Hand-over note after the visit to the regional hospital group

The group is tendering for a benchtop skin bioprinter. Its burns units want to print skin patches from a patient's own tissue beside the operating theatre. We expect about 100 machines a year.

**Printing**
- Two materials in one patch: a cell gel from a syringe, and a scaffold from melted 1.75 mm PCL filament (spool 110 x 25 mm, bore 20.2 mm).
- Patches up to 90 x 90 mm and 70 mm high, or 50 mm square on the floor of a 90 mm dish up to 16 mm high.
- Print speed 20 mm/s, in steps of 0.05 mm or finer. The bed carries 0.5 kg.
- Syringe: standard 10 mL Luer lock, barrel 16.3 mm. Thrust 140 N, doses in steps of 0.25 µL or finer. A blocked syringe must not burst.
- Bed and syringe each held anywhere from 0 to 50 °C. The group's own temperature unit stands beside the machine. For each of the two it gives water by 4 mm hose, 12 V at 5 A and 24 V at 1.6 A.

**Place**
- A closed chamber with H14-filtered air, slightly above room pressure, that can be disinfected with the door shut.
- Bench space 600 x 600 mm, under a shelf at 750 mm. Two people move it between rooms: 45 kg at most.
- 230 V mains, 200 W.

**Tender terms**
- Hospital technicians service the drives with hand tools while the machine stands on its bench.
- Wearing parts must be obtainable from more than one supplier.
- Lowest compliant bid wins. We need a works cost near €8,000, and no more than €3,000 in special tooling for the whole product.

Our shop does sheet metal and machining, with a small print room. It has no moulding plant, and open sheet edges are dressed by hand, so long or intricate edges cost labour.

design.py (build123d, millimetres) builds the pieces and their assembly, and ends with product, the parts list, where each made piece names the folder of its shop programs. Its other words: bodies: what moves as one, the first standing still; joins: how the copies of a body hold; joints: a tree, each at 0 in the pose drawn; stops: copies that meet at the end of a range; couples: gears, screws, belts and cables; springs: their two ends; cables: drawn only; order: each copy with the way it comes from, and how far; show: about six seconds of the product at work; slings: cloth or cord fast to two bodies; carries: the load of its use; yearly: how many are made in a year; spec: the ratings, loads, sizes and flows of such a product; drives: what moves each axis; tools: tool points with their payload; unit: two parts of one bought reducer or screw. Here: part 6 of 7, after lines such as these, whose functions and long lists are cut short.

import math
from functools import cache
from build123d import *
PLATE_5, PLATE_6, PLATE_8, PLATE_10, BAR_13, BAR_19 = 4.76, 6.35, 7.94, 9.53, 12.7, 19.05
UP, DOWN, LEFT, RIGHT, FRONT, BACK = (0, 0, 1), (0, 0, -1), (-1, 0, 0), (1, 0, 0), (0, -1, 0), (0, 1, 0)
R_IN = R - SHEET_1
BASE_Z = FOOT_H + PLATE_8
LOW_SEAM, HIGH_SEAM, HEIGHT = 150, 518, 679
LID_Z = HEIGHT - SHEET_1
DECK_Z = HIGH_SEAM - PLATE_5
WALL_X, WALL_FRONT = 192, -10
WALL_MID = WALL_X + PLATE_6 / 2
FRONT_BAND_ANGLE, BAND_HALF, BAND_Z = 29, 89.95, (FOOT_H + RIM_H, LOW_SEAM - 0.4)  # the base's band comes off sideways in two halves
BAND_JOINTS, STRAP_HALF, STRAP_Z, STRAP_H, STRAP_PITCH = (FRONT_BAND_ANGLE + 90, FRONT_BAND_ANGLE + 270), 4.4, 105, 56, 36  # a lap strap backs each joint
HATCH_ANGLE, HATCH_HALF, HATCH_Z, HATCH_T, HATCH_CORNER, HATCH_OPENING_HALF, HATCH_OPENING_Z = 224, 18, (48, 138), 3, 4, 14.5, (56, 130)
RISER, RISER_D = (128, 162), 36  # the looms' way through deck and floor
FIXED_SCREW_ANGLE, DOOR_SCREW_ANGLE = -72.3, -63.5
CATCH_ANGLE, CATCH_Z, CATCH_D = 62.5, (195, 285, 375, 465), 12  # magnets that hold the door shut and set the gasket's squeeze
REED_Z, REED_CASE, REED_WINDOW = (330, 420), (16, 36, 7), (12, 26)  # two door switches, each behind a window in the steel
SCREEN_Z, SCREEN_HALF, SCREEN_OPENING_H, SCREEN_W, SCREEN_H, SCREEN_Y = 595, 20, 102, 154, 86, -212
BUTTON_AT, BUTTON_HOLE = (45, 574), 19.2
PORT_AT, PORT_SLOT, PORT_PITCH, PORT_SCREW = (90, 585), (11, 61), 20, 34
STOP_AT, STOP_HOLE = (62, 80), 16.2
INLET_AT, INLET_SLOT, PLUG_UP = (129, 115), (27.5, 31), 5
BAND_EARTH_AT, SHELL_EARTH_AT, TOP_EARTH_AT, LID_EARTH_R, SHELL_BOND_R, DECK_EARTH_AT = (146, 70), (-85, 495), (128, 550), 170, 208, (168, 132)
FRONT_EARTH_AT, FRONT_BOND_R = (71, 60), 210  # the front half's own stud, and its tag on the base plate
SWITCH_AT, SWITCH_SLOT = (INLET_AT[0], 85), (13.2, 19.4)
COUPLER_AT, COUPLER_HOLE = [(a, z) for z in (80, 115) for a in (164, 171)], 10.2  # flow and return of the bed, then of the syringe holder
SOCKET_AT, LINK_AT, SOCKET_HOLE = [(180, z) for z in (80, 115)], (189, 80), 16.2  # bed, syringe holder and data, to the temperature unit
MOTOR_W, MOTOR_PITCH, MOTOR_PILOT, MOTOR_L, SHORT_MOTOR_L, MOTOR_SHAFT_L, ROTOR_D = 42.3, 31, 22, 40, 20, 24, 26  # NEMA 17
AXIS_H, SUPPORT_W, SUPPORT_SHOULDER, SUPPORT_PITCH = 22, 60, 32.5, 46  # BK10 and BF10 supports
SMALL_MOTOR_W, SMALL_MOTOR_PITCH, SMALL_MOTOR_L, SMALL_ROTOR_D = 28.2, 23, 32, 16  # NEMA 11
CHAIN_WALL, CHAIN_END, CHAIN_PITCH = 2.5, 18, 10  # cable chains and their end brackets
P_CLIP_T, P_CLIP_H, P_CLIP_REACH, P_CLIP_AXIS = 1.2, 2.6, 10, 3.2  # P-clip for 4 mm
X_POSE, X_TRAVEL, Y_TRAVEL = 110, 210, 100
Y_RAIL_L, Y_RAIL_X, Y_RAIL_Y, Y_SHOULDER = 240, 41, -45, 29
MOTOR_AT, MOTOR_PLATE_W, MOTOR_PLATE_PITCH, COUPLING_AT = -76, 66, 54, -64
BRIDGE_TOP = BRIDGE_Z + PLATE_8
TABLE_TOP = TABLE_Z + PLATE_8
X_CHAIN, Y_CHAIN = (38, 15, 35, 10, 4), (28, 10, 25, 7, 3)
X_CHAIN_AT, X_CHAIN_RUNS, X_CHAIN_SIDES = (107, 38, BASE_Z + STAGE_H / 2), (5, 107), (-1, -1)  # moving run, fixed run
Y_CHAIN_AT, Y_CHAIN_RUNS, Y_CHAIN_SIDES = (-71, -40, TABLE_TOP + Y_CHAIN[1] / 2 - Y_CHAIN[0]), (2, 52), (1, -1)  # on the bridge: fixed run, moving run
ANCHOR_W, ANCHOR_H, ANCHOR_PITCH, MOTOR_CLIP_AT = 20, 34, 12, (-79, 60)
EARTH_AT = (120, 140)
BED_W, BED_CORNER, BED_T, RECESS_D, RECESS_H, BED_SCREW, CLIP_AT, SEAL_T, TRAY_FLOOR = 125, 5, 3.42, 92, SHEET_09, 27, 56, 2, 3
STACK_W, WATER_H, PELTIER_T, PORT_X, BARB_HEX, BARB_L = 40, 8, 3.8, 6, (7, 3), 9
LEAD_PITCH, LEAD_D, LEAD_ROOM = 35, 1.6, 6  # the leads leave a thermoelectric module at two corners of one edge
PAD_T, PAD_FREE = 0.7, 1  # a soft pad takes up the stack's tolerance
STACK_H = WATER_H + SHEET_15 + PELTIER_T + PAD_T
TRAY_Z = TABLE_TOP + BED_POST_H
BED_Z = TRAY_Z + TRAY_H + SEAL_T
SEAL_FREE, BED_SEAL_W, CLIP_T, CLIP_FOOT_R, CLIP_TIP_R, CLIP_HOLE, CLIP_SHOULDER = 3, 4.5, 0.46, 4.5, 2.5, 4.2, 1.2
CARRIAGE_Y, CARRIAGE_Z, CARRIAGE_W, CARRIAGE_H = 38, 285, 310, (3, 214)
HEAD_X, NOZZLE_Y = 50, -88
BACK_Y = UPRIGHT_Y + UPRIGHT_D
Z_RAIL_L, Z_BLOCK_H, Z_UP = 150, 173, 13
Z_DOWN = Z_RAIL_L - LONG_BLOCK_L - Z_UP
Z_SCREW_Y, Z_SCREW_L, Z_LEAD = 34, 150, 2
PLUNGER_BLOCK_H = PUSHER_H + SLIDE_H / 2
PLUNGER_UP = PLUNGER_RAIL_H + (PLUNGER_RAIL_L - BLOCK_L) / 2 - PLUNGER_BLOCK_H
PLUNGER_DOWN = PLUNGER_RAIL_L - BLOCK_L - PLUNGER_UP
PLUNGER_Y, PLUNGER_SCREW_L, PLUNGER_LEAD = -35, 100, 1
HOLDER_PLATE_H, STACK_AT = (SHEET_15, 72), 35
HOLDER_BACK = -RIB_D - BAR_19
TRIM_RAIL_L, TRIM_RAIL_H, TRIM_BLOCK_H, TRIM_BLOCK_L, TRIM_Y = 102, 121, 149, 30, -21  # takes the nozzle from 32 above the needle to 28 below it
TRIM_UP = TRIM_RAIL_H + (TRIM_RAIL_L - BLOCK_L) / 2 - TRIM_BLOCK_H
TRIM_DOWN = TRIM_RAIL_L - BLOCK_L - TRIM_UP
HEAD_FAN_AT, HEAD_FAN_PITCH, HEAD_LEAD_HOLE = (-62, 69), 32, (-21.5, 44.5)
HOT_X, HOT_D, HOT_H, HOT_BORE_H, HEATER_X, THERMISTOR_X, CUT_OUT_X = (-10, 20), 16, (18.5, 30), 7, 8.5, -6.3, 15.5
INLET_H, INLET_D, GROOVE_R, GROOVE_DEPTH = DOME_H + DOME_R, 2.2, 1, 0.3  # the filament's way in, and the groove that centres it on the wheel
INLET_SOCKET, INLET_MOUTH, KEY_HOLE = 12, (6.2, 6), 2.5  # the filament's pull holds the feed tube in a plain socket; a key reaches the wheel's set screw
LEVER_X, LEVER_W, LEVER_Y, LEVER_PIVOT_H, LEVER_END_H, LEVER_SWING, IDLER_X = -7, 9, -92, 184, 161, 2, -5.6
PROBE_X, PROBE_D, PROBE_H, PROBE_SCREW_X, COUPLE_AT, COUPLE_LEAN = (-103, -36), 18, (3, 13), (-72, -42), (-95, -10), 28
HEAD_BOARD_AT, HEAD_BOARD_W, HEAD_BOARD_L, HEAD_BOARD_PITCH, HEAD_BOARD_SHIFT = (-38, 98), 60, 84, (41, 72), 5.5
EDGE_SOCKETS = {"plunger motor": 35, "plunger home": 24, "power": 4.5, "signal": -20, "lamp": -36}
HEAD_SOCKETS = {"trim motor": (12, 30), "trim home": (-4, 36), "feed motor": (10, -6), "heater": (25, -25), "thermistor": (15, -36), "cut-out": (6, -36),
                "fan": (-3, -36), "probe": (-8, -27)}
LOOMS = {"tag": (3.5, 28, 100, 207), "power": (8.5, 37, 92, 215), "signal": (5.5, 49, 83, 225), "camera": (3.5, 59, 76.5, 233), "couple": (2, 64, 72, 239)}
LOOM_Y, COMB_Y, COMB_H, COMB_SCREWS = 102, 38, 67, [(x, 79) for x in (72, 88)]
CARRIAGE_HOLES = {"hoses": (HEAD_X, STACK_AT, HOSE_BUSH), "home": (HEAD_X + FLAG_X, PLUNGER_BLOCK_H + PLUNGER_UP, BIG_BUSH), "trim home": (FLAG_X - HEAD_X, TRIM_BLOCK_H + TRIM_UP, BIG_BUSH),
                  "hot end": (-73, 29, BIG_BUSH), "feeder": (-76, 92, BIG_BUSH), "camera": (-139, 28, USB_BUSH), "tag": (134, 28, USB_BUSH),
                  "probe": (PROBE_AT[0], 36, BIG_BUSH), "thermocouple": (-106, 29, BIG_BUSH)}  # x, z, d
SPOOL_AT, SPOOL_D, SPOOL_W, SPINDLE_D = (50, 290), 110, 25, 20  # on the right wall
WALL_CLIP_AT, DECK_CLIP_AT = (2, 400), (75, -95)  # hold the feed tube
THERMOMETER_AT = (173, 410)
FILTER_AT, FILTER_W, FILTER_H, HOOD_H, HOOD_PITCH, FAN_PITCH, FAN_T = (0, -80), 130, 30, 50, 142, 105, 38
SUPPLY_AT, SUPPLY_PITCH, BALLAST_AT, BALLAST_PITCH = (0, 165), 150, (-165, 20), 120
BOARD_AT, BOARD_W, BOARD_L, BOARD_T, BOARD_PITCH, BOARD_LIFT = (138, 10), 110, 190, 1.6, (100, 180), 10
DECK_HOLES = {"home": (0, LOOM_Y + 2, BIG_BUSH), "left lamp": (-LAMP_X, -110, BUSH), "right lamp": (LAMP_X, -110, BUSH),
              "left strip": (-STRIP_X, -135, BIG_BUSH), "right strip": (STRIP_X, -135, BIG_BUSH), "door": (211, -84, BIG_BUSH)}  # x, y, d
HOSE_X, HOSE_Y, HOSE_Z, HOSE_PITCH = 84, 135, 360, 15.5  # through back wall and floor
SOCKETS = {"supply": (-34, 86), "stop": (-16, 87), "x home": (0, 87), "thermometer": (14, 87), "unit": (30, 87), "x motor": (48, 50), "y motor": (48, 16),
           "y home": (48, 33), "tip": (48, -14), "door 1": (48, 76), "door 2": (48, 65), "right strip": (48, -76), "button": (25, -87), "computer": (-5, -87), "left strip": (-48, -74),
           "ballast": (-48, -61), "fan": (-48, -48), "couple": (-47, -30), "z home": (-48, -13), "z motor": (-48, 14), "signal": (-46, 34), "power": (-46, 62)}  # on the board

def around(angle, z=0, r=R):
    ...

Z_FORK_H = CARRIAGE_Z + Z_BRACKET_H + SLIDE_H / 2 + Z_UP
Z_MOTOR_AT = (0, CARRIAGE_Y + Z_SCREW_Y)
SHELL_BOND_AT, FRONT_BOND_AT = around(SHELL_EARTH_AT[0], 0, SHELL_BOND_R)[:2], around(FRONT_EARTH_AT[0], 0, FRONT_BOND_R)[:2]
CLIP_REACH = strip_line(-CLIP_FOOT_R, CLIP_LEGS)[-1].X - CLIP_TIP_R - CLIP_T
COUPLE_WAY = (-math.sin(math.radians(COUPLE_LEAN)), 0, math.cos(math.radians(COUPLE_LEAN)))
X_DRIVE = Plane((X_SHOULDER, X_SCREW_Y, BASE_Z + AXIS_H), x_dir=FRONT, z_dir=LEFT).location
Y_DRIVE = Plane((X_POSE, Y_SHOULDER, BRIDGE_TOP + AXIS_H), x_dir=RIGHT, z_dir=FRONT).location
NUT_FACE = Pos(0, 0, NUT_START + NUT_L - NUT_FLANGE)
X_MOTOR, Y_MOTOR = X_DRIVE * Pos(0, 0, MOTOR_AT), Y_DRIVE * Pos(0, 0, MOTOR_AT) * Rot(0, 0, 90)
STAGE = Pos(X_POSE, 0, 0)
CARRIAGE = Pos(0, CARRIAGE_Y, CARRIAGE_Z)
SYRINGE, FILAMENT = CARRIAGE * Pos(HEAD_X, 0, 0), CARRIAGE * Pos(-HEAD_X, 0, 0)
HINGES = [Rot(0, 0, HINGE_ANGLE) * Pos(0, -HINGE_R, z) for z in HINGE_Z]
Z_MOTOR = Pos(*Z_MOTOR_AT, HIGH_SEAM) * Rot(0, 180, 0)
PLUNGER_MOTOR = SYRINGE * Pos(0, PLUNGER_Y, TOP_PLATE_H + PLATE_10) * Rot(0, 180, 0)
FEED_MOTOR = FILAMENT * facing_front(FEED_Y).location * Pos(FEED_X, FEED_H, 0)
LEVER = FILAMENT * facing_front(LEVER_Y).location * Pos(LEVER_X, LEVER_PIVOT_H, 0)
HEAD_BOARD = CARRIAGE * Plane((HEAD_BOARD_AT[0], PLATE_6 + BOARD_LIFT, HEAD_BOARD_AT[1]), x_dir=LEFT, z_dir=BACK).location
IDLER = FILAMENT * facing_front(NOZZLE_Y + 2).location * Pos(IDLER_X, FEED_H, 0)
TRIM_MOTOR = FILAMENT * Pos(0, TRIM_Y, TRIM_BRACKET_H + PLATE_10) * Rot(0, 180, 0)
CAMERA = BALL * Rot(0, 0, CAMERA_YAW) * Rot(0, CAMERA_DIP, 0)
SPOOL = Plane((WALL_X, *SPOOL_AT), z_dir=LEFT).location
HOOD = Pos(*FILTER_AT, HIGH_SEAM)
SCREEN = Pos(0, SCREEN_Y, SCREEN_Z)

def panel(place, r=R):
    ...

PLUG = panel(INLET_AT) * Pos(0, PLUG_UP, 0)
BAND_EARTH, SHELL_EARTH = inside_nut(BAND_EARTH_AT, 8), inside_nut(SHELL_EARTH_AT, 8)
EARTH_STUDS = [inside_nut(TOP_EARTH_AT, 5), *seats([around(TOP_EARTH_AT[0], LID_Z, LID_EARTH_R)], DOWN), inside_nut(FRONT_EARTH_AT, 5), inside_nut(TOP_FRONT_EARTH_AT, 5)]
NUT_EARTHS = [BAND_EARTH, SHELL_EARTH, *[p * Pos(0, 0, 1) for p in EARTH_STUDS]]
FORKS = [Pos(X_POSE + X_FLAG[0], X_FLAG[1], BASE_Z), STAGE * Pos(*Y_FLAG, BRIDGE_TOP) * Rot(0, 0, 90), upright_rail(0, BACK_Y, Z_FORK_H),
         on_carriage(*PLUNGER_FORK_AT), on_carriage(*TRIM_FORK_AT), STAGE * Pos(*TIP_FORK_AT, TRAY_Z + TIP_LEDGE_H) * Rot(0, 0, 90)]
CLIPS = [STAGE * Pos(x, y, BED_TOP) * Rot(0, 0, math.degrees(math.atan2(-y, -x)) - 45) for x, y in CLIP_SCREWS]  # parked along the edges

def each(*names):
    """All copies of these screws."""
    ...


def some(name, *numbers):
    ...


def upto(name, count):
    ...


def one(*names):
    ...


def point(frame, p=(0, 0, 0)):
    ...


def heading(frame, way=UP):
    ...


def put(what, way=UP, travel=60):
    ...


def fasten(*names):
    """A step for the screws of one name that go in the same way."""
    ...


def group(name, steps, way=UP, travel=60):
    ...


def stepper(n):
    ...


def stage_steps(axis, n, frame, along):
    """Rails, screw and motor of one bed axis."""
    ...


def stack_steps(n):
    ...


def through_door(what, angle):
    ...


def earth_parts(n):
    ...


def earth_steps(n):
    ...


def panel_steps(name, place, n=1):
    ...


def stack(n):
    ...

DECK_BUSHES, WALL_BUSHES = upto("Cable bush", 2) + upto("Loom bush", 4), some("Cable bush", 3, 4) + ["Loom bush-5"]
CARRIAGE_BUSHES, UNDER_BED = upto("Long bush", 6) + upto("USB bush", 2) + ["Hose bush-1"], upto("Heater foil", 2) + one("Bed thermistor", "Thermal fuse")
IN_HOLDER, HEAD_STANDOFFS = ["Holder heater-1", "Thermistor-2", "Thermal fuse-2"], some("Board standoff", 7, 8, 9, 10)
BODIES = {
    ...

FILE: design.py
    "carriage": one("Carriage plate", "Z nut", "Z bracket", "Head flag", "Carriage board", "Plunger rail", "Top plate", "Plunger motor caps", "Plunger motor stator", "Holder plate",
                    "Syringe holder", "Holder cap", "Column floor", "Column cover", "Curing lamp", "Curing lamp nut", "Syringe barrel", "Needle", "Trim rail", "Trim bracket",
                    "Trim motor caps", "Trim motor stator", "Flange spring", "Probe arm", "Loom comb",
                    "Camera arm", "Ball mount", "Ball stud", "Camera case", "Camera lens", "Probe holder", "Height probe", "Probe nut", "Thermocouple", "Tag reader")
    + upto("Z rail carriage", 2) + some("Rail stop", 5, 6) + some("Home fork", 4, 5) + upto("Holder dowel", 4) + stack(2) + CARRIAGE_BUSHES + IN_HOLDER + HEAD_STANDOFFS
    + [c for name in ("Column rib", "Holder washer", "Holder nut", "Detent body", "Detent ball") for c in upto(name, 2)]
    + each("Carriage screw", "Z bracket screw", "Z nut screw", "Head rail screw", "Head stop screw", "Plunger fork screw", "Plunger motor screw", "Top plate screw", "Holder plate screw",
           "Holder screw", "Holder cap screw", "Column floor screw", "Column screw", "Trim bracket screw", "Camera arm screw", "Ball mount screw", "Probe holder screw",
           "Tag reader screw", "Carriage board screw", "Trim fork screw", "Trim motor screw", "Rib screw", "Rib top screw", "Probe arm screw", "Comb screw"),
    "plunger rotor": ["Plunger screw-1"],
    "pusher": one("Plunger slide", "Plunger rail carriage", "Plunger nut", "Pusher", "Pusher fork", "Thumb spring", "Syringe plunger") + ["Head flag-2"] + upto("Flange nut", 2)
    + each("Slide screw", "Plunger nut screw", "Pusher screw", "Fork screw"),
    "trim rotor": ["Trim screw-1"],
    "filament head": one("Trim block", "Trim rail carriage", "Head slide", "Head back", "Cold block", "Head fan", "Filament fitting", "Guide tube", "Liner", "Heat break", "Heater block", "Nozzle",
                         "Cartridge heater", "Thermistor", "Heat guard", "Head cover", "Feeder body", "Feeder cap", "Lever pivot", "Idler spring", "Trim nut", "Fitting collar", "Cut-out sensor")
    + stepper(3)[:2] + ["Long bush-7", "Head flag-3"]
    + each("Trim block screw", "Trim nut screw", "Head slide screw", "Head screw", "Cold block screw", "Head fan screw", "Guard screw", "Head cover screw", "Heater set screw", "Spring screw",
           "Feed motor screw", "Feeder screw", "Feeder cap screw"),
    "feed wheel": ["Stepper shaft-3", *one("Feed wheel", "Feed knob", "Wheel set screw", "Knob set screw")],
    "idler lever": one("Idler lever", "Idler pin", "Idler inner ring"),
    "idler": ["Idler outer ring-1"],
    "spool": ["Spool-1"],
    "door": one("Door frame", "Window", "Door gasket") + upto("Door magnet", 4) + upto("Switch magnet", 2) + upto("Door leaf", 2) + each("Door screw"),
}


def slide(name, on, moves, frame, axis, low, high, **more):
    return {"name": name, "type": "slide", "on": on, "moves": moves, "at": point(frame), "axis": list(axis), "range": [round(low, 3), round(high, 3)], **more}


def hinge(name, on, moves, frame, **more):
    return {"name": name, "type": "hinge", "on": on, "moves": moves, "at": point(frame), "axis": heading(frame), **more}


LEVER_OPEN = round(math.degrees(math.asin(LEVER_SWING / (LEVER_PIVOT_H - LEVER_END_H))), 2)
CLIP_SWING = round(180 - math.degrees(math.acos((WALL_X - X_POSE - CLIP_AT - CLIP_TIP_R) / CLIP_REACH)), 2)  # the right rear clip meets the wall
JOINTS = [
    slide("x", "frame", "bridge", X_DRIVE * NUT_FACE, RIGHT, -X_TRAVEL, 0),
    slide("y", "bridge", "bed", Y_DRIVE * NUT_FACE, BACK, -Y_TRAVEL, 0),
    slide("z", "frame", "carriage", CARRIAGE * Pos(0, Z_SCREW_Y, Z_BLOCK_H), UP, -Z_DOWN, Z_UP),
    slide("plunger", "carriage", "pusher", SYRINGE * Pos(0, PLUNGER_Y, PLUNGER_BLOCK_H), UP, -PLUNGER_DOWN, PLUNGER_UP),
    slide("trim", "carriage", "filament head", FILAMENT * Pos(0, TRIM_Y, TRIM_BLOCK_H), UP, -TRIM_DOWN, TRIM_UP),
    hinge("feed", "filament head", "feed wheel", FEED_MOTOR),
    hinge("x screw", "frame", "x rotor", X_DRIVE),
    hinge("y screw", "bridge", "y rotor", Y_DRIVE),
    hinge("z screw", "frame", "z rotor", Z_MOTOR),
    hinge("plunger screw", "carriage", "plunger rotor", PLUNGER_MOTOR),
    hinge("trim screw", "carriage", "trim rotor", TRIM_MOTOR),
    *[hinge(f"clip {n}", "bed", f"clip {n}", frame, holds_by=[f"Clip washer-{n}", f"Bed clip-{n}"], **({"range": [-CLIP_SWING, CLIP_SWING]} if n == 4 else {}))
      for n, frame in enumerate(CLIPS, 1)],
    hinge("idler lever", "filament head", "idler lever", LEVER, range=[-LEVER_OPEN, 0]),
    hinge("idler", "idler lever", "idler", IDLER),
    hinge("spool", "frame", "spool", SPOOL * Pos(0, 0, SPOOL_W / 2)),
    hinge("door", "frame", "door", HINGES[0], range=[-180, 0], holds_by="hand", lifts_off=True),  # shut, its magnets hold it
]
ENDS = {"x": (["X nut-1", "Buffer-2"], ["X nut-1", "Buffer-1"]), "y": (["Y nut-1", "Buffer-4"], ["Y nut-1", "Buffer-3"]),
        "z": (["Z rail carriage-1", "Rail stop-1"], ["Z rail carriage-1", "Rail stop-2"]),
        "plunger": (["Plunger rail carriage-1", "Rail stop-5"], ["Plunger rail carriage-1", "Top plate-1"]),
        "trim": (["Trim rail carriage-1", "Rail stop-6"], ["Trim rail carriage-1", "Trim bracket-1"]),
        "clip 4": (["Bed clip-4", "Right wall-1"],) * 2, "idler lever": (["Idler lever-1", "Feeder body-1"],) * 2, "door": (["Door leaf-1", "Fixed leaf-1"], ["Door magnet-1", "Chamber shell-1"])}

JOINS = [
    ["Earth stud-1", "Rear top band-1", "weld"], *[[c, "Top band-1", "weld"] for c in some("Band strap", 3, 4) + ["Earth stud-4"]], ["Earth stud-2", "Lid-1", "weld"], ["Lid hoop-1", "Lid-1", "weld"], *[[c, "Floor-1", "weld"] for c in upto("Bellows anchor", 2)],
    ["Seam hoop-1", "Floor-1", "weld"], ["Mains hood-1", "Rear band-1", "weld"], *[[c, "Base band-1", "weld"] for c in upto("Band strap", 2) + ["Earth stud-3"]],
    *[[c, "Floor-1", "glue"] for c in ["Floor seal-1"] + upto("Wall seal", 2)], ["Deck seal-1", "Deck-1", "glue"],
    *[[c, "Base plate-1", "press"] for c in upto("Datum pin", 2)], *[[c, "Bridge-1", "press"] for c in some("Datum pin", 3, 4)],
    *[[f"Wall dowel-{n}", f"{side} wall-1", "press"] for n, side in enumerate(("Left", "Left", "Right", "Right") * 2, 1)],
    *[[f"Holder dowel-{n}", seat, "press"] for n, seat in enumerate(upto("Column rib", 2) + ["Syringe holder-1"] * 2, 1)],
    ["Bed insert-1", "Bed plate-1", "rests"],
    *[[f"Water lid-{n}", f"Water block-{n}", "braze"] for n in (1, 2)],
    *[[c, "Door frame-1", "glue"] for c in one("Window", "Door gasket") + upto("Door magnet", 4) + upto("Switch magnet", 2)],
    *[[f"Hinge pin-{n}", f"Fixed leaf-{n}", "press"] for n in (1, 2)],
    *[[c, "Chamber shell-1", "glue"] for c in upto("Door switch", 2)], *[[c, "Deck-1", "glue"] for c in upto("Light strip", 2)],
    ["Mains inlet-1", "Rear band-1", "snap"], ["Mains switch-1", "Rear band-1", "snap"],
    ["Mains plug-1", "Mains inlet-1", "press"],  # its sprung contacts hold it
    *[[c, "Filter hood-1", "press"] for c in upto("Fan insert", 4)],  # knurled, and melted in
    ["Spool magnet-1", "Spool holder-1", "glue"], ["Spool magnet-1", "Spool seat-1", "magnet"],
    ["Left bellows-1", "Bellows anchor-1", "glue"], ["Right bellows-1", "Bellows anchor-2", "glue"],  # by self-adhesive hook-and-loop strips
    ["Left bellows-1", "Slot cover-1", "glue"], ["Right bellows-1", "Slot cover-1", "glue"],  # likewise
    *[[c, seat, "glue"] for c, n in (("Front bellows-1", 1), ("Rear bellows-1", 2)) for seat in ["Bed post-1"] + some("Cover standoff", n, n + 2)],  # likewise
    *[[f"Thermoelectric element-{n}", f"{face}-{n}", "glue"] for n in (1, 2) for face in ("Water lid", "Gap pad")],
    *[[c, "Bed plate-1", "glue"] for c in UNDER_BED], *[[c, "Syringe holder-1", "glue"] for c in IN_HOLDER],
    *[j for axis, n in (("X", 1), ("Y", 2)) for j in (
        [f"Buffer-{2 * n - 1}", f"Fixed support-{n}", "glue"], [f"Buffer-{2 * n}", f"Floating support-{n}", "glue"], [f"Floating bearing ring-{n}", f"{axis} screw-1", "press"],
        [f"Circlip-{n}", f"{axis} screw-1", "snap"], [f"Coupling-{n}", f"{axis} screw-1", "clamp"], [f"Coupling-{n}", f"Stepper shaft-{n}", "clamp"])],
    ["Stage flag-1", "Bridge-1", "press"], ["Stage flag-2", "Table-1", "press"], ["Head flag-1", "Z bracket-1", "press"], ["Head flag-2", "Plunger slide-1", "press"],
    ["Head flag-3", "Trim block-1", "press"],
    *[["Syringe barrel-1", c, "snap"] for c in upto("Detent ball", 2)],
    ["Needle-1", "Syringe barrel-1", "press"],  # a Luer lock's thread draws it onto the cone
    ["Guide tube-1", "Filament fitting-1", "press"],  # the fitting's toothed collet grips it
    ["Idler pin-1", "Idler lever-1", "press"], ["Idler inner ring-1", "Idler pin-1", "press"],
    ["Riser bush-1", "Floor-1", "press"], ["Riser bush-2", "Deck-1", "press"],
    *[[c, "Deck-1", "press"] for c in DECK_BUSHES], *[[c, "Carriage plate-1", "press"] for c in CARRIAGE_BUSHES], ["Long bush-7", "Head back-1", "press"],
    *[[c, "Back wall-1", "press"] for c in WALL_BUSHES],
    ["Thermocouple-1", "Probe holder-1", "glue"], ["Ball mount-1", "Ball stud-1", "clamp"],
]

SYRINGE_HEAD_STEPS = [
    put("Home fork-4", FRONT), *fasten("Plunger fork screw"),
    *[s for n in (1, 2) for s in group(f"rib {n}", [put(f"Column rib-{n}"), put(f"Holder dowel-{n}", FRONT, 15)], FRONT)], *fasten("Rib screw"),
    *group("plunger slide", [put("Plunger slide-1"), put("Head flag-2", BACK, 20)], FRONT), *fasten("Slide screw"),
    *group("plunger drive", [put("Top plate-1"), {"put": one("Plunger motor caps", "Plunger motor stator", "Plunger screw", "Plunger nut"), "path": [[0, 0, 3], [0, 70, 0]]},
                             *fasten("Plunger motor screw")], UP, 140),
    *fasten("Top plate screw", "Rib top screw"), {"put": upto("Flange nut", 2), "path": [[0, 0, 0.5], [10, 0, 0], [0, -70, 0]]}, *fasten("Plunger nut screw"),
    *group("holder", [
        put("Holder plate-1"), *stack_steps(2),
        *group("seat", [put("Syringe holder-1"), put(some("Holder dowel", 3, 4), BACK, 15), put(IN_HOLDER, BACK, 30),
                        *[put([f"Detent body-{n}", f"Detent ball-{n}"], LEFT, 25) for n in (1, 2)]], FRONT),
        *fasten("Holder screw"), put(upto("Holder washer", 2), BACK, 10), put(upto("Holder nut", 2), BACK, 10),
        put("Flange spring-1"), put("Holder cap-1"), *fasten("Holder cap screw")], FRONT),
    *fasten("Holder plate screw"),
    *group("column floor", [put("Column floor-1"), put("Curing lamp-1", DOWN, 20), put("Curing lamp nut-1", UP, 20)], DOWN), *fasten("Column floor screw"),
    put("Column cover-1", FRONT, 110), *fasten("Column screw"),
    *group("pusher", [put("Pusher-1"), put("Thumb spring-1", DOWN), put("Pusher fork-1", DOWN), *fasten("Fork screw")], FRONT), *fasten("Pusher screw"),
]
FILAMENT_HEAD_STEPS = [
    put("Home fork-5", FRONT), *fasten("Trim fork screw"), *group("trim block", [put("Trim block-1"), put("Head flag-3", BACK, 20)], FRONT), *fasten("Trim block screw"),
    *group("trim drive", [put("Trim bracket-1"), put(one("Trim motor caps", "Trim motor stator", "Trim screw"), UP, 120), *fasten("Trim motor screw")], UP, 140),
    *fasten("Trim bracket screw"), {"put": ["Trim nut-1"], "path": [[0, 0, -70], [0, -60, 0]]}, *fasten("Trim nut screw"),
    put("Head slide-1", FRONT), *fasten("Head slide screw"),
    *group("feeder", [
        put("Feeder body-1"), *group("feed motor", [put(stepper(3)), put("Feed wheel-1", FRONT, 30), *fasten("Wheel set screw")], BACK, 80), *fasten("Feed motor screw"),
        *group("idler", [put("Idler lever-1"), put("Idler pin-1", BACK, 15), put(one("Idler inner ring", "Idler outer ring"), BACK, 10)], FRONT, 30),
        put("Lever pivot-1", FRONT, 20), put("Idler spring-1", LEFT, 30), *fasten("Spring screw"), put("Feeder cap-1", FRONT, 20), *fasten("Feeder cap screw"),
        put("Feed knob-1", FRONT, 15), *fasten("Knob set screw")], FRONT),
    *fasten("Feeder screw"),
    *group("hot end", [
        put("Cold block-1"), put("Head back-1", BACK), put("Long bush-7", BACK, 15), *fasten("Cold block screw"), put("Head fan-1", LEFT), *fasten("Head fan screw"),
        put(one("Filament fitting", "Fitting collar"), UP, 20), put("Liner-1", DOWN, 60), put("Heat break-1", DOWN, 20),
        *group("heater", [put("Heater block-1"), put(one("Cartridge heater", "Thermistor", "Cut-out sensor"), BACK, 25), *fasten("Heater set screw")], DOWN, 15),
        put("Nozzle-1", DOWN, 15), put("Heat guard-1", FRONT), *fasten("Guard screw"), put("Head cover-1", UP, 100), *fasten("Head cover screw"), put("Guide tube-1", UP, 20)], DOWN, 120),
    *fasten("Head screw"),
]
CARRIAGE_STEPS = [
    put("Carriage plate-1"),
    put(CARRIAGE_BUSHES, BACK, 15),
    put(one("Plunger rail", "Trim rail"), FRONT), *fasten("Head rail screw"), put(one("Plunger rail carriage", "Trim rail carriage"), UP, 100),
    put(some("Rail stop", 5, 6), FRONT), *fasten("Head stop screw"),
    *group("thermocouple", [put("Probe holder-1"), put("Thermocouple-1", COUPLE_WAY, 40)], FRONT), *fasten("Probe holder screw"),
    *SYRINGE_HEAD_STEPS, *FILAMENT_HEAD_STEPS,
    *group("probe", [put("Probe arm-1"), put("Height probe-1", UP, 30), put("Probe nut-1", UP, 20)], FRONT, 110), *fasten("Probe arm screw"), put("Loom comb-1", BACK), *fasten("Comb screw"),
    *group("camera", [put("Camera arm-1"), put(one("Ball mount", "Ball stud"), DOWN), *fasten("Ball mount screw"), put(one("Camera case", "Camera lens"), heading(CAMERA, DOWN), 15)], LEFT, 80),
    *fasten("Camera arm screw"), put("Tag reader-1", FRONT), *fasten("Tag reader screw"),
    put(HEAD_STANDOFFS, BACK, 15), put("Carriage board-1", BACK), *fasten("Carriage board screw"),
]
DECK_STEPS = [
    put("Deck-1"), put(DECK_BUSHES + ["Riser bush-2"], UP, 15), *earth_steps(8), *earth_steps(9), *fasten("Deck earth screw"),
    put(some("Rim cleat", 9, 10, 11, 12), DOWN), *fasten("Shell cleat screw"), put(some("Rim cleat", 13, 14, 15, 16)), *fasten("Top cleat screw"),
    *[put([f"Lamp fitting-{n}", f"Germicidal tube-{n}"], DOWN) for n in (1, 2)], *fasten("Lamp screw"), put(upto("Light strip", 2), DOWN),
    put("Power supply-1"), put(upto("Supply washer", 2), DOWN, 10), *fasten("Supply screw"),
    put(one("Z motor caps", "Z motor stator", "Z screw", "Z nut"), UP, 160), *fasten("Z motor screw"),
    *group("Z bracket", [put("Z bracket-1"), put("Head flag-1", BACK, 20)], DOWN, 150), *fasten("Z nut screw"), put("P-clip-2", DOWN, 15), *fasten("Deck clip screw"),
]
# Service: the lid opens on board, supply, screen and filter. Under a shelf the top band's front half comes off sideways first, then the lid, for the Z motor. Heads, tubes, bed and the whole carriage come out through the door.
# The bellows unhook for greasing, and the base hatch opens on the hoses. With the door open, either half of the base's band comes off sideways while the machine stands:
# the front one for X motor, coupling, chains and stop button, the rear one for inlet, sockets and couplers. Their leads are on plugs or blades.
ORDER = [
    put("Base plate-1"), *[s for n in range(1, 5) for s in group(f"foot {n}", [put([f"Foot-{n}", f"Foot pad-{n}"]), put(f"Foot nut-{n}", UP, 20)], DOWN, 20)],
    *stage_steps("X", 1, X_DRIVE, RIGHT),
    *earth_steps(1), *earth_steps(10), *fasten("Earth screw"),
    *group("X chain", [put(one("X chain", "X chain bracket")), put(upto("Chain anchor", 2)), *fasten("X chain screw")]), *fasten("Fixed anchor screw"),
    *[s for side, n in (("Left", 1), ("Right", 3)) for s in group(f"{side} wall", [put(f"{side} wall-1"), put(some("Wall dowel", n, n + 1), DOWN, 15), put(some("Wall dowel", n + 4, n + 5), UP, 15)])],
    put(upto("Rim cleat", 8) + upto("Floor post", 4)), *fasten("Underside screw"),
    *group("bridge", [put("Bridge-1"), put("Stage flag-1", DOWN, 20), put(one("Y chain", "Y chain bracket")), put("P-clip-3"), *fasten("Y chain screw", "Bridge clip screw")]),
    *fasten("X plate screw", "X housing bolt", "Moving anchor screw"),
    *stage_steps("Y", 2, Y_DRIVE, BACK),
    {"group": "table", "steps": [put("Table-1"), put("Stage flag-2", DOWN, 20)]}, {"put": ["@table"], "path": [[0, 60, 0], [0, 0, 60]]},  # it slides under the Y chain's end
    *fasten("Y plate screw", "Y housing bolt", "Table chain screw"),
    put("Bed post-1"), *fasten("Bed post screw"), put(upto("Cover standoff", 4) + upto("Ledge standoff", 4)), put(upto("Bellows ledge", 2)), *fasten("Ledge screw"),
    put(one("Front bellows", "Rear bellows")), put("Slot cover-1"), *fasten("Slot cover screw"),
    *group("floor", [put("Floor-1"), put(["Seam hoop-1"] + upto("Bellows anchor", 2), DOWN, 20), put(one("Left bellows", "Right bellows"), DOWN, 20)], UP, 380), *fasten("Floor screw"),
    put("Bed tray-1"), put("Home fork-6"), *fasten("Tray screw", "Tip fork screw"), *stack_steps(1), put("Bed seal-1"), put(upto("Bed spacer", 4)),
    *group("bed plate", [put("Bed plate-1"), put(UNDER_BED, DOWN, 10)]), *fasten("Bed screw"),
    put(upto("Bed clip", 4) + ["Bed insert-1"]), put(upto("Clip washer", 4), UP, 10), put(upto("Clip pivot", 4), UP, 15),
    put(["Spool seat-1", "P-clip-1"], LEFT), *fasten("Spool seat screw", "Wall clip screw"),
    put("Back wall-1", BACK), put(upto("Upright", 2), FRONT), *fasten("Back wall screw"), put("Riser bush-1", UP, 15),
    put(one("Service panel", "Thermometer") + ["Home fork-3"] + WALL_BUSHES[:2], FRONT, 20), put(WALL_BUSHES[2:], FRONT, 20), *fasten("Panel screw", "Thermometer screw", "Z fork screw"),
    put(upto("Z rail", 2), FRONT), *fasten("Z rail screw"), put(upto("Z rail carriage", 2), UP, 100), put(upto("Rail stop", 4), FRONT), *fasten("Z stop screw"),
    *group("carriage", CARRIAGE_STEPS, FRONT, 200), *fasten("Carriage screw"),
    *group("deck", DECK_STEPS, UP, 160), *fasten("Deck screw", "Z bracket screw"),
    put("Lamp ballast-1"), *fasten("Ballast screw"), put(upto("Board standoff", 6)), put("Control board-1"), *fasten("Board screw"),
    put("Loom clamp-1", BACK, 10), put("Loom clamp-2", FRONT, 5), *fasten("Loom clamp screw"),
    put("Screen bezel-1"), *fasten("Bezel screw"), put(one("Screen computer", "Screen glass"), BACK, 30), *fasten("Screen screw"),
    put("Filter seal-1"), put("Filter-1"), *group("hood", [put("Filter hood-1"), put(upto("Fan insert", 4), UP, 10), put("Filter fan-1"), *fasten("Fan screw")]), *fasten("Hood screw"),
    put("Chamber shell-1", UP, 520), *fasten("Shell screw"), through_door(upto("Door switch", 2), CATCH_ANGLE),
    *[{"put": [c], "in_place": "poured"} for c in one("Floor seal", "Deck seal") + upto("Wall seal", 2)],
    *fasten("Shell earth screw"), *[{"put": [c], "path": [list(around(SHELL_EARTH_AT[0], 0, -15)), [0, 0, -60], [150, -320, 0]]} for c in earth_parts(3)],
    *[s for n in (1, 2) for s in group(f"hinge {n}", [put(f"Fixed leaf-{n}"), put(f"Hinge pin-{n}", UP, 30), put(f"Hinge washer-{n}", UP, 20)], around(FIXED_SCREW_ANGLE, 0, 1), 20)],
    *fasten("Hinge screw"), through_door(upto("Hinge nut", 4), FIXED_SCREW_ANGLE),
    *group("rear top band", [put("Rear top band-1"), put("Earth stud-1", heading(EARTH_STUDS[0]), 20), *earth_steps(4)], around(FRONT_BAND_ANGLE, 0, -1), 260),
    {"group": "front top band", "steps": [put("Top band-1"), *[put(f"Band strap-{n}", around(a, 0, -1), 10) for n, a in enumerate(BAND_JOINTS, 3)],
                                          put("Earth stud-4", heading(EARTH_STUDS[3]), 20), *earth_steps(7),
                                          *panel_steps("Power button", BUTTON_AT), put("USB ports-1", around(PORT_AT[0], 0, -1), 15),
                                          put("Port plate-1", around(PORT_AT[0], 0, 1), 15), *fasten("Port screw")]},
    {"put": ["@front top band"], "path": [list(around(FRONT_BAND_ANGLE, 0, 260))]},
    *fasten("Top band screw", "Top strap screw"), *group("lid", [put("Lid-1"), put("Lid hoop-1", DOWN, 10), put("Earth stud-2", DOWN, 20), *earth_steps(5)], UP, 30), *fasten("Lid screw"),
    *group("rear band", [
        put("Rear band-1"), put("Mains hood-1", around(INLET_AT[0], 0, -1), 20), *panel_steps("Link socket", LINK_AT),
        *[s for name, places in (("Temperature socket", SOCKET_AT), ("Water coupler", COUPLER_AT)) for n, place in enumerate(places, 1) for s in panel_steps(name, place, n)],
        *fasten("Band earth screw"), *earth_steps(2), put(one("Mains inlet", "Mains switch"), around(INLET_AT[0], 0, 1), 30)], around(FRONT_BAND_ANGLE, 0, -1), 260),
    {"group": "front band", "steps": [put("Base band-1"), *[put(f"Band strap-{n}", around(a, 0, -1), 10) for n, a in enumerate(BAND_JOINTS, 1)],
                                      put("Earth stud-3", heading(EARTH_STUDS[2]), 20), *earth_steps(6), *panel_steps("Stop button", STOP_AT)]},
    {"put": ["@front band"], "path": [list(around(FRONT_BAND_ANGLE, 0, 260))]},
    *fasten("Rear band screw", "Base band screw", "Strap screw"),

    *group("spool", [put("Spool holder-1"), put("Spool magnet-1", RIGHT, 15), put("Spool-1", RIGHT, 30)], LEFT, 3),
    *group("syringe", [put(one("Syringe barrel", "Syringe plunger")), put("Needle-1", DOWN, 15)], FRONT, 40),
    *group("door", [put("Door frame-1"), put("Window-1", BACK, 20), put("Door gasket-1", BACK, 20), put(upto("Door magnet", 4) + upto("Switch magnet", 2), around(CATCH_ANGLE, 0, -1), 10),
                    put(upto("Door leaf", 2), around(DOOR_SCREW_ANGLE, 0, 1), 10), *fasten("Door screw")], UP, 30),
    put("Base hatch-1", around(HATCH_ANGLE, 0, 1), 20), *fasten("Hatch screw"), put("Mains plug-1", around(INLET_AT[0], 0, 1), 30),
]


WIRE, HOSE, EARTH, WHITE, CORES = "grey plastic", "clear", "green plastic", ("white silicone",) * 2, ("red plastic", "black plastic")


def cable(d, finish, *legs, aside=0, bend=0):
    """Runs along the corners of its legs, each a body and its points, and bends at a point's fourth number, at bend, or at 3.5 diameters. It flexes between two legs."""
    corners = [(body, Vector(*tuple(p)[:3])) for body, *points in legs for p in points]
    radii = [(*p, bend or 3.5 * d)[3] for _, *points in legs for p in points]
    ways = [(b - a).normalized() for (_, a), (_, b) in zip(corners, corners[1:])]
    side = next(n for n in map(ways[0].cross, ways) if n.length > 0.01).normalized() * aside
    through = [(corners[0][0], corners[0][1] + side, ways[0])]
    for (body, p), radius, before, after in zip(corners[1:], radii[1:], ways, ways[1:]):
        angle = before.get_angle(after)
        back = (radius + abs(aside)) * math.tan(math.radians(angle) / 2)
        if back > 0.3:
            start = p - before * back + side
            through += [(body, start, before)] * ((start - through[-1][1]).length > 0.1)
            side = side.rotate(Axis((0, 0, 0), before.cross(after)), angle)
        through.append((body, p + after * back + side, after))
    through.append((corners[-1][0], corners[-1][1] + side, ways[-1]))
    return {"d": d, "finish": finish, "through": [[body, [round(v, 2) for v in p], [round(v, 4) for v in way]] for body, p, way in through]}


def twin(d, *legs, finishes=CORES):
    """Two wires side by side."""
    return [cable(d, finish, *legs, aside=side * d / 2) for finish, side in zip(finishes, (-1, 1))]


def on(frame, *points):
    return [point(frame, p) for p in points]


def to_board(socket, z):
    x, y = (a + b for a, b in zip(BOARD_AT, SOCKETS[socket]))
    return [(x, y, z), (x, y, HIGH_SEAM + BOARD_LIFT + BOARD_T)]


def up_riser(dx, dy, low, high):
    return [(RISER[0] + dx, RISER[1] + dy, z) for z in (low, high)]


def up_deck(hole, low, high):
    return [(*DECK_HOLES[hole][:2], z) for z in (low, high)]


def from_motor(frame, length, out, width=MOTOR_W):
    return on(frame, (0, width / 2 - 3, 5.5 - length), (0, width / 2 - 3 + out, 5.5 - length))


def from_panel(place, behind, out, up=0, across=0):
    return on(panel(place), (across, up, -behind), (across, up, -behind - out))


def to_edge(socket, d, run):
    """Along the carriage's back, into a socket on its board's right edge."""
    return on(HEAD_BOARD, *[(x - HEAD_BOARD_W / 2, EDGE_SOCKETS[socket], BOARD_T + max(d / 2, 2.4)) for x in (-run, 2)])


def to_head_board(socket, y):
    """Down into an upright socket, from y behind the carriage's face."""
    return on(HEAD_BOARD, *[(*HEAD_SOCKETS[socket], z) for z in (y - PLATE_6 - BOARD_LIFT, BOARD_T)])


def through(hole, front, back, dx=0, dz=0):
    x, z, _ = CARRIAGE_HOLES[hole]
    return on(CARRIAGE, *[(x + dx, y, z + dz) for y in (front, back)])


def hot_end_lead(socket, d, start, y, dx, dz):
    """Out of the head's back, and over a rolling loop that takes up the head's lift."""
    x, h = HEAD_LEAD_HOLE[0] + dx, HEAD_LEAD_HOLE[1] + dz
    return twin(d, ["filament head", *on(FILAMENT, *start, (x, y, h), (x, -22 - dz, h))],
                ["carriage", *on(CARRIAGE, (x - HEAD_X, -22 - dz, 76 + dz), (CARRIAGE_HOLES["hot end"][0] + dx, dz - 6, 76 + dz)), *through("hot end", dz - 6, 28, dx, dz), *to_head_board(socket, 28)],
                finishes=WHITE)


def block_lead(socket, d, x, proud, y, z, dx, dz):
    """From a cartridge in the heater block, and across under the cold block, where the camera doesn't look."""
    return hot_end_lead(socket, d, [(x, NOZZLE_Y + proud, HOT_H[0] + HOT_BORE_H), (x, -66, HOT_H[0] + HOT_BORE_H), (x, y, z), (HEAD_LEAD_HOLE[0] + dx, y, z)], y, dx, dz)


def through_x_chain(z, x):
    """Round the X chain at the height z, and along the rear of the base to x."""
    (centre, middle, _), r, lane = X_CHAIN_AT, X_CHAIN[0], 212 - 0.9 * z
    return [(centre + r, middle - r, z, r), (centre + r, middle + r, z, r), (-142, middle + r, z), (-142, lane, z), (x, lane, z)]


def bed_line(k, finish, start, end):
    """Out of the bed's post, through both chains, and on to the rear of the base; k is its place in the row."""
    d, r, inside, (x, y, _), run = BED_LINES[k], Y_CHAIN[0], Y_CHAIN[2] - 2 * CHAIN_WALL, start[-1][:3], X_CHAIN_AT[1] - X_CHAIN[0]
    across = sum(BED_LINES[:k]) + d / 2 + (k + 1) * (inside - sum(BED_LINES)) / (len(BED_LINES) + 1)
    lane, turn, z, upper, lower = Y_CHAIN_AT[0] + inside / 2 - across, 45.6 + across, 60.5 - 1.1 * across, Y_CHAIN_AT[2] + r, Y_CHAIN_AT[2] - r
    out, fall = TABLE_TOP + (2.5 if finish == HOSE else 7), (lower - z) / math.tan(math.radians(49 + 1.5 * across))
    return cable(d, finish, ["bed", *[(X_POSE + p[0], *p[1:]) for p in (*start, (x, y, out, LINE_R if finish == HOSE else 3.5 * d), (x, turn, out, 15), (lane, turn, upper, 15),
                                                                       (lane, Y_CHAIN_AT[1] - r, upper, r), (lane, Y_CHAIN_AT[1] - r, lower, r))]],
                 ["bridge", *on(STAGE, (lane, run, lower), (lane + fall, run, z))], ["frame", *through_x_chain(z, min(end[0][0], 90)), *end], bend=LINE_R)


def holder_line(d, finish, start, k, end, aside=0):
    """From the syringe holder's stack, over a rolling loop behind the carriage, and down behind the back wall."""
    r = LINE_R - abs(aside)
    leg, x, top, low = 25 + 8 * k, HOSE_X - k * HOSE_PITCH, 190 - 8 * k, 154 - 10 * abs(k)
    return cable(d, finish, ["carriage", *on(SYRINGE, (k * PORT_X, start, STACK_AT), (k * PORT_X, 34, STACK_AT)), *on(CARRIAGE, (leg, 34, 75), (leg, 34, top), (x, 54, top))],
                 ["frame", (x, CARRIAGE_Y + 54, HOSE_Z), (x, HOSE_Y, HOSE_Z), (x, HOSE_Y, low), (*end[0][:2], low, r - 6), (*end[0], r - 6), end[1]], aside=aside, bend=r)


def bridge_lead(d, start, z, dx, dy, socket, high):
    """Along the bridge's shelf, down through its gap behind the bed's lines, and through the X chain."""
    x, _, h = start[-1]
    run = X_CHAIN_AT[1] - X_CHAIN[0]
    return cable(d, WIRE, ["bridge", *start, (x, run + 6, h), (x + 0.7 * (h - z), run + 6, z), *on(STAGE, (-41, run + 6, z), (-29, run, z))],
                 ["frame", *through_x_chain(z, 90), *up_riser(dx, dy, z, high), *to_board(socket, high)])


def past_wall(z):
    """Outside the right wall and under the mains hood, clear of the stage."""
    return [(WALL_MID + 9, 0, z + 36), (WALL_MID + 9, 60, z), (WALL_MID + 9, BACK_Y + 8, z)]


def loom_way(name, above, rise, *end):
    """Down through the deck's clamp, round its rolling loop, and up through the comb to the height rise."""
    _, deck_x, x, low = LOOMS[name]
    r = math.hypot(x - deck_x, LOOM_Y - CARRIAGE_Y - COMB_Y) / 2 - 0.5
    return [["frame", *above, (deck_x, LOOM_Y, above[-1][2]), (deck_x, LOOM_Y, low, r), (x, CARRIAGE_Y + COMB_Y, low, r)],
            ["carriage", *on(CARRIAGE, (x, COMB_Y, COMB_H), (x, COMB_Y, rise)), *end]]


def loom(name, finish, above, rise, *end):
    return cable(LOOMS[name][0], finish, *loom_way(name, above, rise, *end))


def feed_way(*ends):
    """The filament's way from the wall clip to the feeder, with a slack bow under the deck for Z and the head's lift."""
    y, z = WALL_CLIP_AT
    x, high, top = WALL_X - P_CLIP_AXIS, DECK_Z - P_CLIP_AXIS, CARRIAGE_Z + INLET_H - INLET_MOUTH[1] + 22
    return [["frame", *ends[:1], (x, y, z - 15, 20), (x, y, 482, 25), (DECK_CLIP_AT[0] + 25, -52, 482, 20), (DECK_CLIP_AT[0], -72, high, 20), (DECK_CLIP_AT[0], -105, high, 20),
             (DECK_CLIP_AT[0], -155, top, 40)],
            ["filament head", (-HEAD_X, -155, top, 40), (-HEAD_X, CARRIAGE_Y + NOZZLE_Y, top, 22), *on(FILAMENT, (0, NOZZLE_Y, INLET_H - INLET_SOCKET), *ends[1:])]]


TERMINALS = SUPPLY_AT[0] + 93, SUPPLY_AT[1] - 7
STACK_Y, WATER_Z = HOLDER_BACK + STACK_H + BARB_HEX[1], TRAY_Z + TRAY_FLOOR - BARB_HEX[1]
# Side by side in the chains, all made for flexing: a polyurethane hose 4 x 2.5, the tip fork's 3 x 0.08 mm2, two fine-stranded cores of 0.75 mm2 for the module,
# 4 x 0.14 mm2 for heaters and thermistor, and the other hose. Outside the chains they bend at LINE_R where they can.
BED_LINES, LINE_R = (4, 2, 2, 2, 3.5, 4), 20
MODULE_Y, MODULE_Z, POST_WAY = STACK_W / 2 + LEAD_ROOM - 1, BED_Z - PAD_T - PELTIER_T / 2, (13, 162)
BED_SPLICE, HOLDER_SPLICE = (2.9, 33, 176), (0, -20, STACK_AT)  # where the thin leads of heaters, fuse and thermistor are crimped to a four-core cable
TAG_Z, TAG_R = HIGH_SEAM + 1.5, R_IN - 1.8

# Supply rails
#   230 V AC, 1 A: cord, fused inlet, two-pole switch, power supply with its line filter.
#   Earth: inlet to the base plate's tag, and from there up the riser to the deck's. The power supply and the top band's rear half branch from the deck's tag,
#   the lid and the top band's front half from that rear half, the shell from the deck, and each half of the base's band from the base plate. Each has its own stud.
#   24 V, 8.3 A from the power supply, through an 8 A fuse and a current sensor on the board; above 160 W the controller holds back the nozzle heater. Branches, each with its own fuse: filter fan 1.5 A, light strips 0.3 A,
#   carriage (head fan, curing lamp, height probe) 0.3 A, relay coils 0.2 A, 5 V converter 1.1 A.
#   24 V behind the force-guided relays K1 and K2, in series: drivers 4 A, heater 2.5 A, germicidal lamps 1.1 A, each fused.
#   5 V, 3 A from the converter: controller, screen computer with camera and tag reader; forks and thermometer through 0.5 A.
#   12 V and 24 V for the two thermal stacks come from the temperature unit beside the machine, fused there at 5 A and 1.6 A, by a six-pole socket each:
#   the module's 4.2 A on two cores of 0.75 mm2; the heaters' 1.25 A, through a 102 C thermal fuse, and the thermistor on 4 x 0.14 mm2.
#   Their water comes by a coupler for each hose. The link socket carries the unit's data, and a line that stops it with the stop button.
# Stop chain
#   Each relay's coil runs through one contact of the stop button, one door switch and a transistor of the controller: an open door or the button
#   takes the power off drivers, heater and germicidal lamps. The controller reads both chains and each relay's break contact, and arms the relays
#   only at a press of the power button, and only if both have dropped.
#   The nozzle heater has a cut-out that needs no controller: a PT1000 in the block, and a comparator on the carriage board, which drops a relay in
#   the heater's lead at 260 C, or if the sensor is open or shorted, and stays tripped until the heater's supply has been off.
# Drivers and inputs, with the cable that reaches each
#   X motor, driver A1 (1.7 A a phase), own lead.      X fork, input, own lead.
#   Y motor, driver A2, and Y fork: two leads in the X chain, beside the bed's hoses and leads, which go on through the Y chain.
#   Tip fork, input: own lead through both chains. Each new needle is lowered into it, which gives its length against the height probe.
#   Z motor, driver A3, own lead.                      Z fork, input, own lead.
#   Plunger motor A4 (set to 0.3 A, so that it stalls before a blocked syringe bursts), feed motor A5 (1.1 A, with an enable of its own, so that it
#   rests cold), trim motor A6 (0.67 A) and heater Q1: the power loom, 14 x 0.34 mm2.
#   Plunger fork, trim fork, thermistor, head fan, curing lamp and height probe: the signal loom, 10 x 0.14 mm2.
#   Both end in Micro-Fit plugs at the carriage board, which has a keyed socket for each part's lead.
#   Camera and tag reader: their own USB leads, unbroken to the screen computer. Every hole passes its lead's plug.
#   Thermocouple: its own type K lead, unbroken to the terminal beside its amplifier.
#   Filter fan, ballast, light strips, both door switches, power button, stop button (four cores): own leads.
CABLES = [
    cable(6.5, "black rubber", ["frame", *on(PLUG, (0, 0, 54), (0, 0, 77)), *on(panel((INLET_AT[0], 3.3)), (0, 0, 80), (60, 0, 150))]),
    cable(4, WIRE, ["frame", *from_panel(INLET_AT, 24, 16, 2, -5), *from_panel(SWITCH_AT, 18, 22, -5)[::-1]]),
    cable(4, WIRE, ["frame", *from_panel(SWITCH_AT, 18, 15, 5, 4.5), around(INLET_AT[0] + 1.2, 58, 207), *up_riser(-9, -4, 58, 545), (*TERMINALS, 545)]),
    cable(2.5, EARTH, ["frame", *from_panel(INLET_AT, 24, 11, -5, 10), around(INLET_AT[0] + 2.8, BASE_Z + 1.5, 205), (EARTH_AT[0] + 4, EARTH_AT[1] - 2, BASE_Z + 1.5)]),
    cable(2.5, EARTH, ["frame", *on(BAND_EARTH, (0, 4.3, 1.6), (0, BAND_EARTH_AT[1] - BASE_Z - 1.5, 10)), (EARTH_AT[0] - 2, 172, BASE_Z + 1.5), (EARTH_AT[0] - 1, EARTH_AT[1] + 4.4, BASE_Z + 1.5)]),
    cable(2.5, EARTH, ["frame", *on(NUT_EARTHS[4], (0, -4.3, 1.6)), around(FRONT_EARTH_AT[0], 130, R_IN - 4), *[around(FRONT_EARTH_AT[0] - 4.5, z, 226) for z in (130, BASE_Z + 1.5)],
                       (FRONT_BOND_AT[0] + 1.5, FRONT_BOND_AT[1] - 4.2, BASE_Z + 1.5)]),
    cable(2.5, EARTH, ["frame", (EARTH_AT[0] + 2.5, EARTH_AT[1] + 3.7, BASE_Z + 1.5), *up_riser(11, 10, BASE_Z + 1.5, 533), (157, 150, 533), (163, 140, TAG_Z), (DECK_EARTH_AT[0] - 2.3, DECK_EARTH_AT[1] + 3.8, TAG_Z)]),
    cable(2.5, EARTH, ["frame", (DECK_EARTH_AT[0] + 0.5, DECK_EARTH_AT[1] + 4.5, TAG_Z), (170, 150, TAG_Z), (150, 176, TAG_Z + 8), (128, 186, 564), (113, 183, 564), (113, TERMINALS[1], 564), (*TERMINALS, 564)]),
    cable(2.5, EARTH, ["frame", (DECK_EARTH_AT[0] + 3.6, DECK_EARTH_AT[1] + 2.7, TAG_Z), *[around(TOP_EARTH_AT[0], z, TAG_R) for z in (TAG_Z, TOP_EARTH_AT[1] - 4.5)]]),
    cable(2.5, EARTH, ["frame", *[around(TOP_EARTH_AT[0], z, r) for z, r in ((TOP_EARTH_AT[1] + 4.5, TAG_R), (590, TAG_R), (LID_Z - 2, 215), (LID_Z - 2, LID_EARTH_R + 4.5))]]),
    # between the top band's halves, with slack to draw the front one off before its blade is pulled
    cable(2.5, EARTH, ["frame", *on(NUT_EARTHS[2], (-4.6, 0, 0.8)), *[around(BAND_JOINTS[0] + a, TOP_EARTH_AT[1] + up, 231) for a, up in ((3.5, 0), (3.5, 50), (-3.5, 50), (-3.5, 0))],
                       *on(NUT_EARTHS[5], (4.6, 0, 0.8))]),
    cable(2.5, EARTH, ["frame", *[around(SHELL_EARTH_AT[0], z, r) for z, r in ((SHELL_EARTH_AT[1] + 4.3, TAG_R), (DECK_Z - 1.5, TAG_R), (DECK_Z - 1.5, SHELL_BOND_R + 4.3))]]),
    *twin(2.5, ["frame", (*TERMINALS, 600), (112, TERMINALS[1], 600), (112, 120, 600), *to_board("supply", 600)]),
    cable(4, WIRE, ["frame", *from_panel(STOP_AT, 32, 21), (WALL_MID + 9, -55, 89), *past_wall(66), *up_riser(7, -11, 66, 566), *to_board("stop", 566)]),
    cable(4, WIRE, ["frame", *from_motor(X_MOTOR, MOTOR_L, 20), *past_wall(52), *up_riser(12, -5, 52, 572), *to_board("x motor", 572)]),
    cable(2.5, WIRE, ["frame", *on(FORKS[0], (13, 0, 1.5), (45, 0, 1.5)), (WALL_MID + 3, -85, 82), (WALL_MID + 9, -60, 83), *past_wall(47), *up_riser(5, 1, 47, 578), *to_board("x home", 578)]),
    bridge_lead(4, [from_motor(Y_MOTOR, MOTOR_L, 0)[0], *on(STAGE, (MOTOR_CLIP_AT[0], Y_SHOULDER - MOTOR_AT + MOTOR_L - 5.5, BRIDGE_TOP + AXIS_H), (MOTOR_CLIP_AT[0], 95, BRIDGE_TOP + P_CLIP_AXIS))],
                63.3, -6, 8, "y motor", 584),
    bridge_lead(2.5, on(FORKS[1], (13, 0, 1.5), (25, 0, 1.5), (45, 13, 1.5), (74, 13, 1.5), (74, 126, 1.5)), 67.3, -13, 2, "y home", 590),
    cable(4, WIRE, ["frame", *from_panel(LINK_AT, 16, 16), (-25, 186, 96), (100, 186, 96), *up_riser(3, 13, 96, 606), *to_board("unit", 606)]),
    cable(4, WIRE, ["frame", (THERMOMETER_AT[0], BACK_Y, THERMOMETER_AT[1]), (THERMOMETER_AT[0], 132, THERMOMETER_AT[1]), *up_riser(-4, -12, 460, 552), *to_board("thermometer", 552)]),
    cable(4, WIRE, ["frame", *from_motor(Z_MOTOR, MOTOR_L, 16), (0, Z_MOTOR_AT[1] + MOTOR_W / 2 + 13, 600), *to_board("z motor", 600)]),
    cable(2.5, WIRE, ["frame", *up_deck("home", Z_FORK_H + 13, 535), (-30, 102, 535), (-30, 36, 545), (70, 10, 545), *to_board("z home", 545)]),
    loom("power", "black rubber", to_board("power", 580)[::-1], HEAD_BOARD_AT[1] + EDGE_SOCKETS["power"] + 1, *to_edge("power", LOOMS["power"][0], 50)),
    loom("signal", "black rubber", to_board("signal", 560)[::-1], 94, *on(CARRIAGE, (55, 24, 92)), *to_edge("signal", LOOMS["signal"][0], 22)),
    loom("camera", "black rubber", on(SCREEN, (36, 17, 30), (36, 17, 55)), 87, *on(CARRIAGE, (58, 24, 84), (40, 12.5, 56), (20, 12.5, 47), (-88, 12.5, 47), (-110, 19, 38)),
         *through("camera", -25, 19)[::-1], *on(CAMERA, (-22, 3, -12))),
    loom("tag", "black rubber", on(SCREEN, (18, 17, 30), (18, 17, 55)), 88, *on(CARRIAGE, *[(LOOMS["tag"][2], 13.5, z) for z in (88, CARRIAGE_HOLES["tag"][1])]), *through("tag", 0, 13.5)[::-1]),
    *twin(LOOMS["couple"][0] / 2, *loom_way("couple", [*to_board("couple", 548)[::-1], (74, 60, 548)], 79, *on(CARRIAGE, (56, 12, 77), (38, 8.5, 58), (20, 8.5, 52), (-88, 8.5, 52)),
          *through("thermocouple", COUPLE_AT[1], 12)[::-1], *on(CARRIAGE, Vector(*COUPLE_AT, sum(PROBE_H) / 2) + Vector(COUPLE_WAY) * 9)), finishes=("brown plastic",) * 2),
    *twin(1.6, ["frame", *on(HOOD, (60, 40, HOOD_H + 12), (80, 40, HOOD_H + 12)), *to_board("fan", HIGH_SEAM + HOOD_H + 12)]),
    *twin(1.6, ["frame", (BALLAST_AT[0] + 17, 25, 535), (-120, 25, 535), (-90, 25, 552), (86, 18, 552), *to_board("ballast", 552)]),
    *twin(2, ["frame", *up_deck("left lamp", DECK_Z, 536), (BALLAST_AT[0] + 7, -60, 536), (BALLAST_AT[0] + 7, BALLAST_AT[1] - 54, 536)]),
    *twin(2, ["frame", *up_deck("right lamp", DECK_Z, 530), (100, -165, 530), (-105, -165, 530), (BALLAST_AT[0] - 7, -70, 530), (BALLAST_AT[0] - 7, BALLAST_AT[1] - 54, 530)]),
    *twin(1.6, ["frame", *up_deck("left strip", DECK_Z, 557), (-100, 12, 557), (85, 8, 557), *to_board("left strip", 557)]),
    *twin(1.6, ["frame", *up_deck("right strip", DECK_Z, 550), *to_board("right strip", 550)]),
    *[wire for n, z in enumerate(REED_Z) for wire in twin(
        1.2, ["frame", *[around(CATCH_ANGLE, z + REED_CASE[1] / 2 + up, R_IN - 4) for up in (0, 10)], *[(DECK_HOLES["door"][0], DECK_HOLES["door"][1] + 3 * n - 1.5, h) for h in (z + 65, 556 + 4 * n)],
              *to_board(f"door {n + 1}", 556 + 4 * n)], finishes=WHITE)],
    *twin(1.6, ["frame", *from_panel(BUTTON_AT, 30, 15), *to_board("button", BUTTON_AT[1])]),
    cable(5, WIRE, ["frame", *on(SCREEN, (45, 17, 5), (85, 17, 5)), *to_board("computer", SCREEN_Z + 5)]),
    cable(4, "black plastic", ["frame", *on(SCREEN, (45, 17, 20), (75, 17, 20)), (200, -60, SCREEN_Z + 20), *from_panel(PORT_AT, 24, 16, 20)[::-1]]),
    cable(4, WIRE, ["carriage", *from_motor(PLUNGER_MOTOR, SHORT_MOTOR_L, 37), *to_edge("plunger motor", 4, 30)]),
    cable(2, WIRE, ["carriage", *through("home", 0, 20), *to_edge("plunger home", 2, 34)]),
    cable(4, WIRE, ["carriage", *from_motor(TRIM_MOTOR, SMALL_MOTOR_L, 48, SMALL_MOTOR_W), *to_head_board("trim motor", 38)]),
    cable(2, WIRE, ["carriage", *through("trim home", 0, 32), *to_head_board("trim home", 32)]),
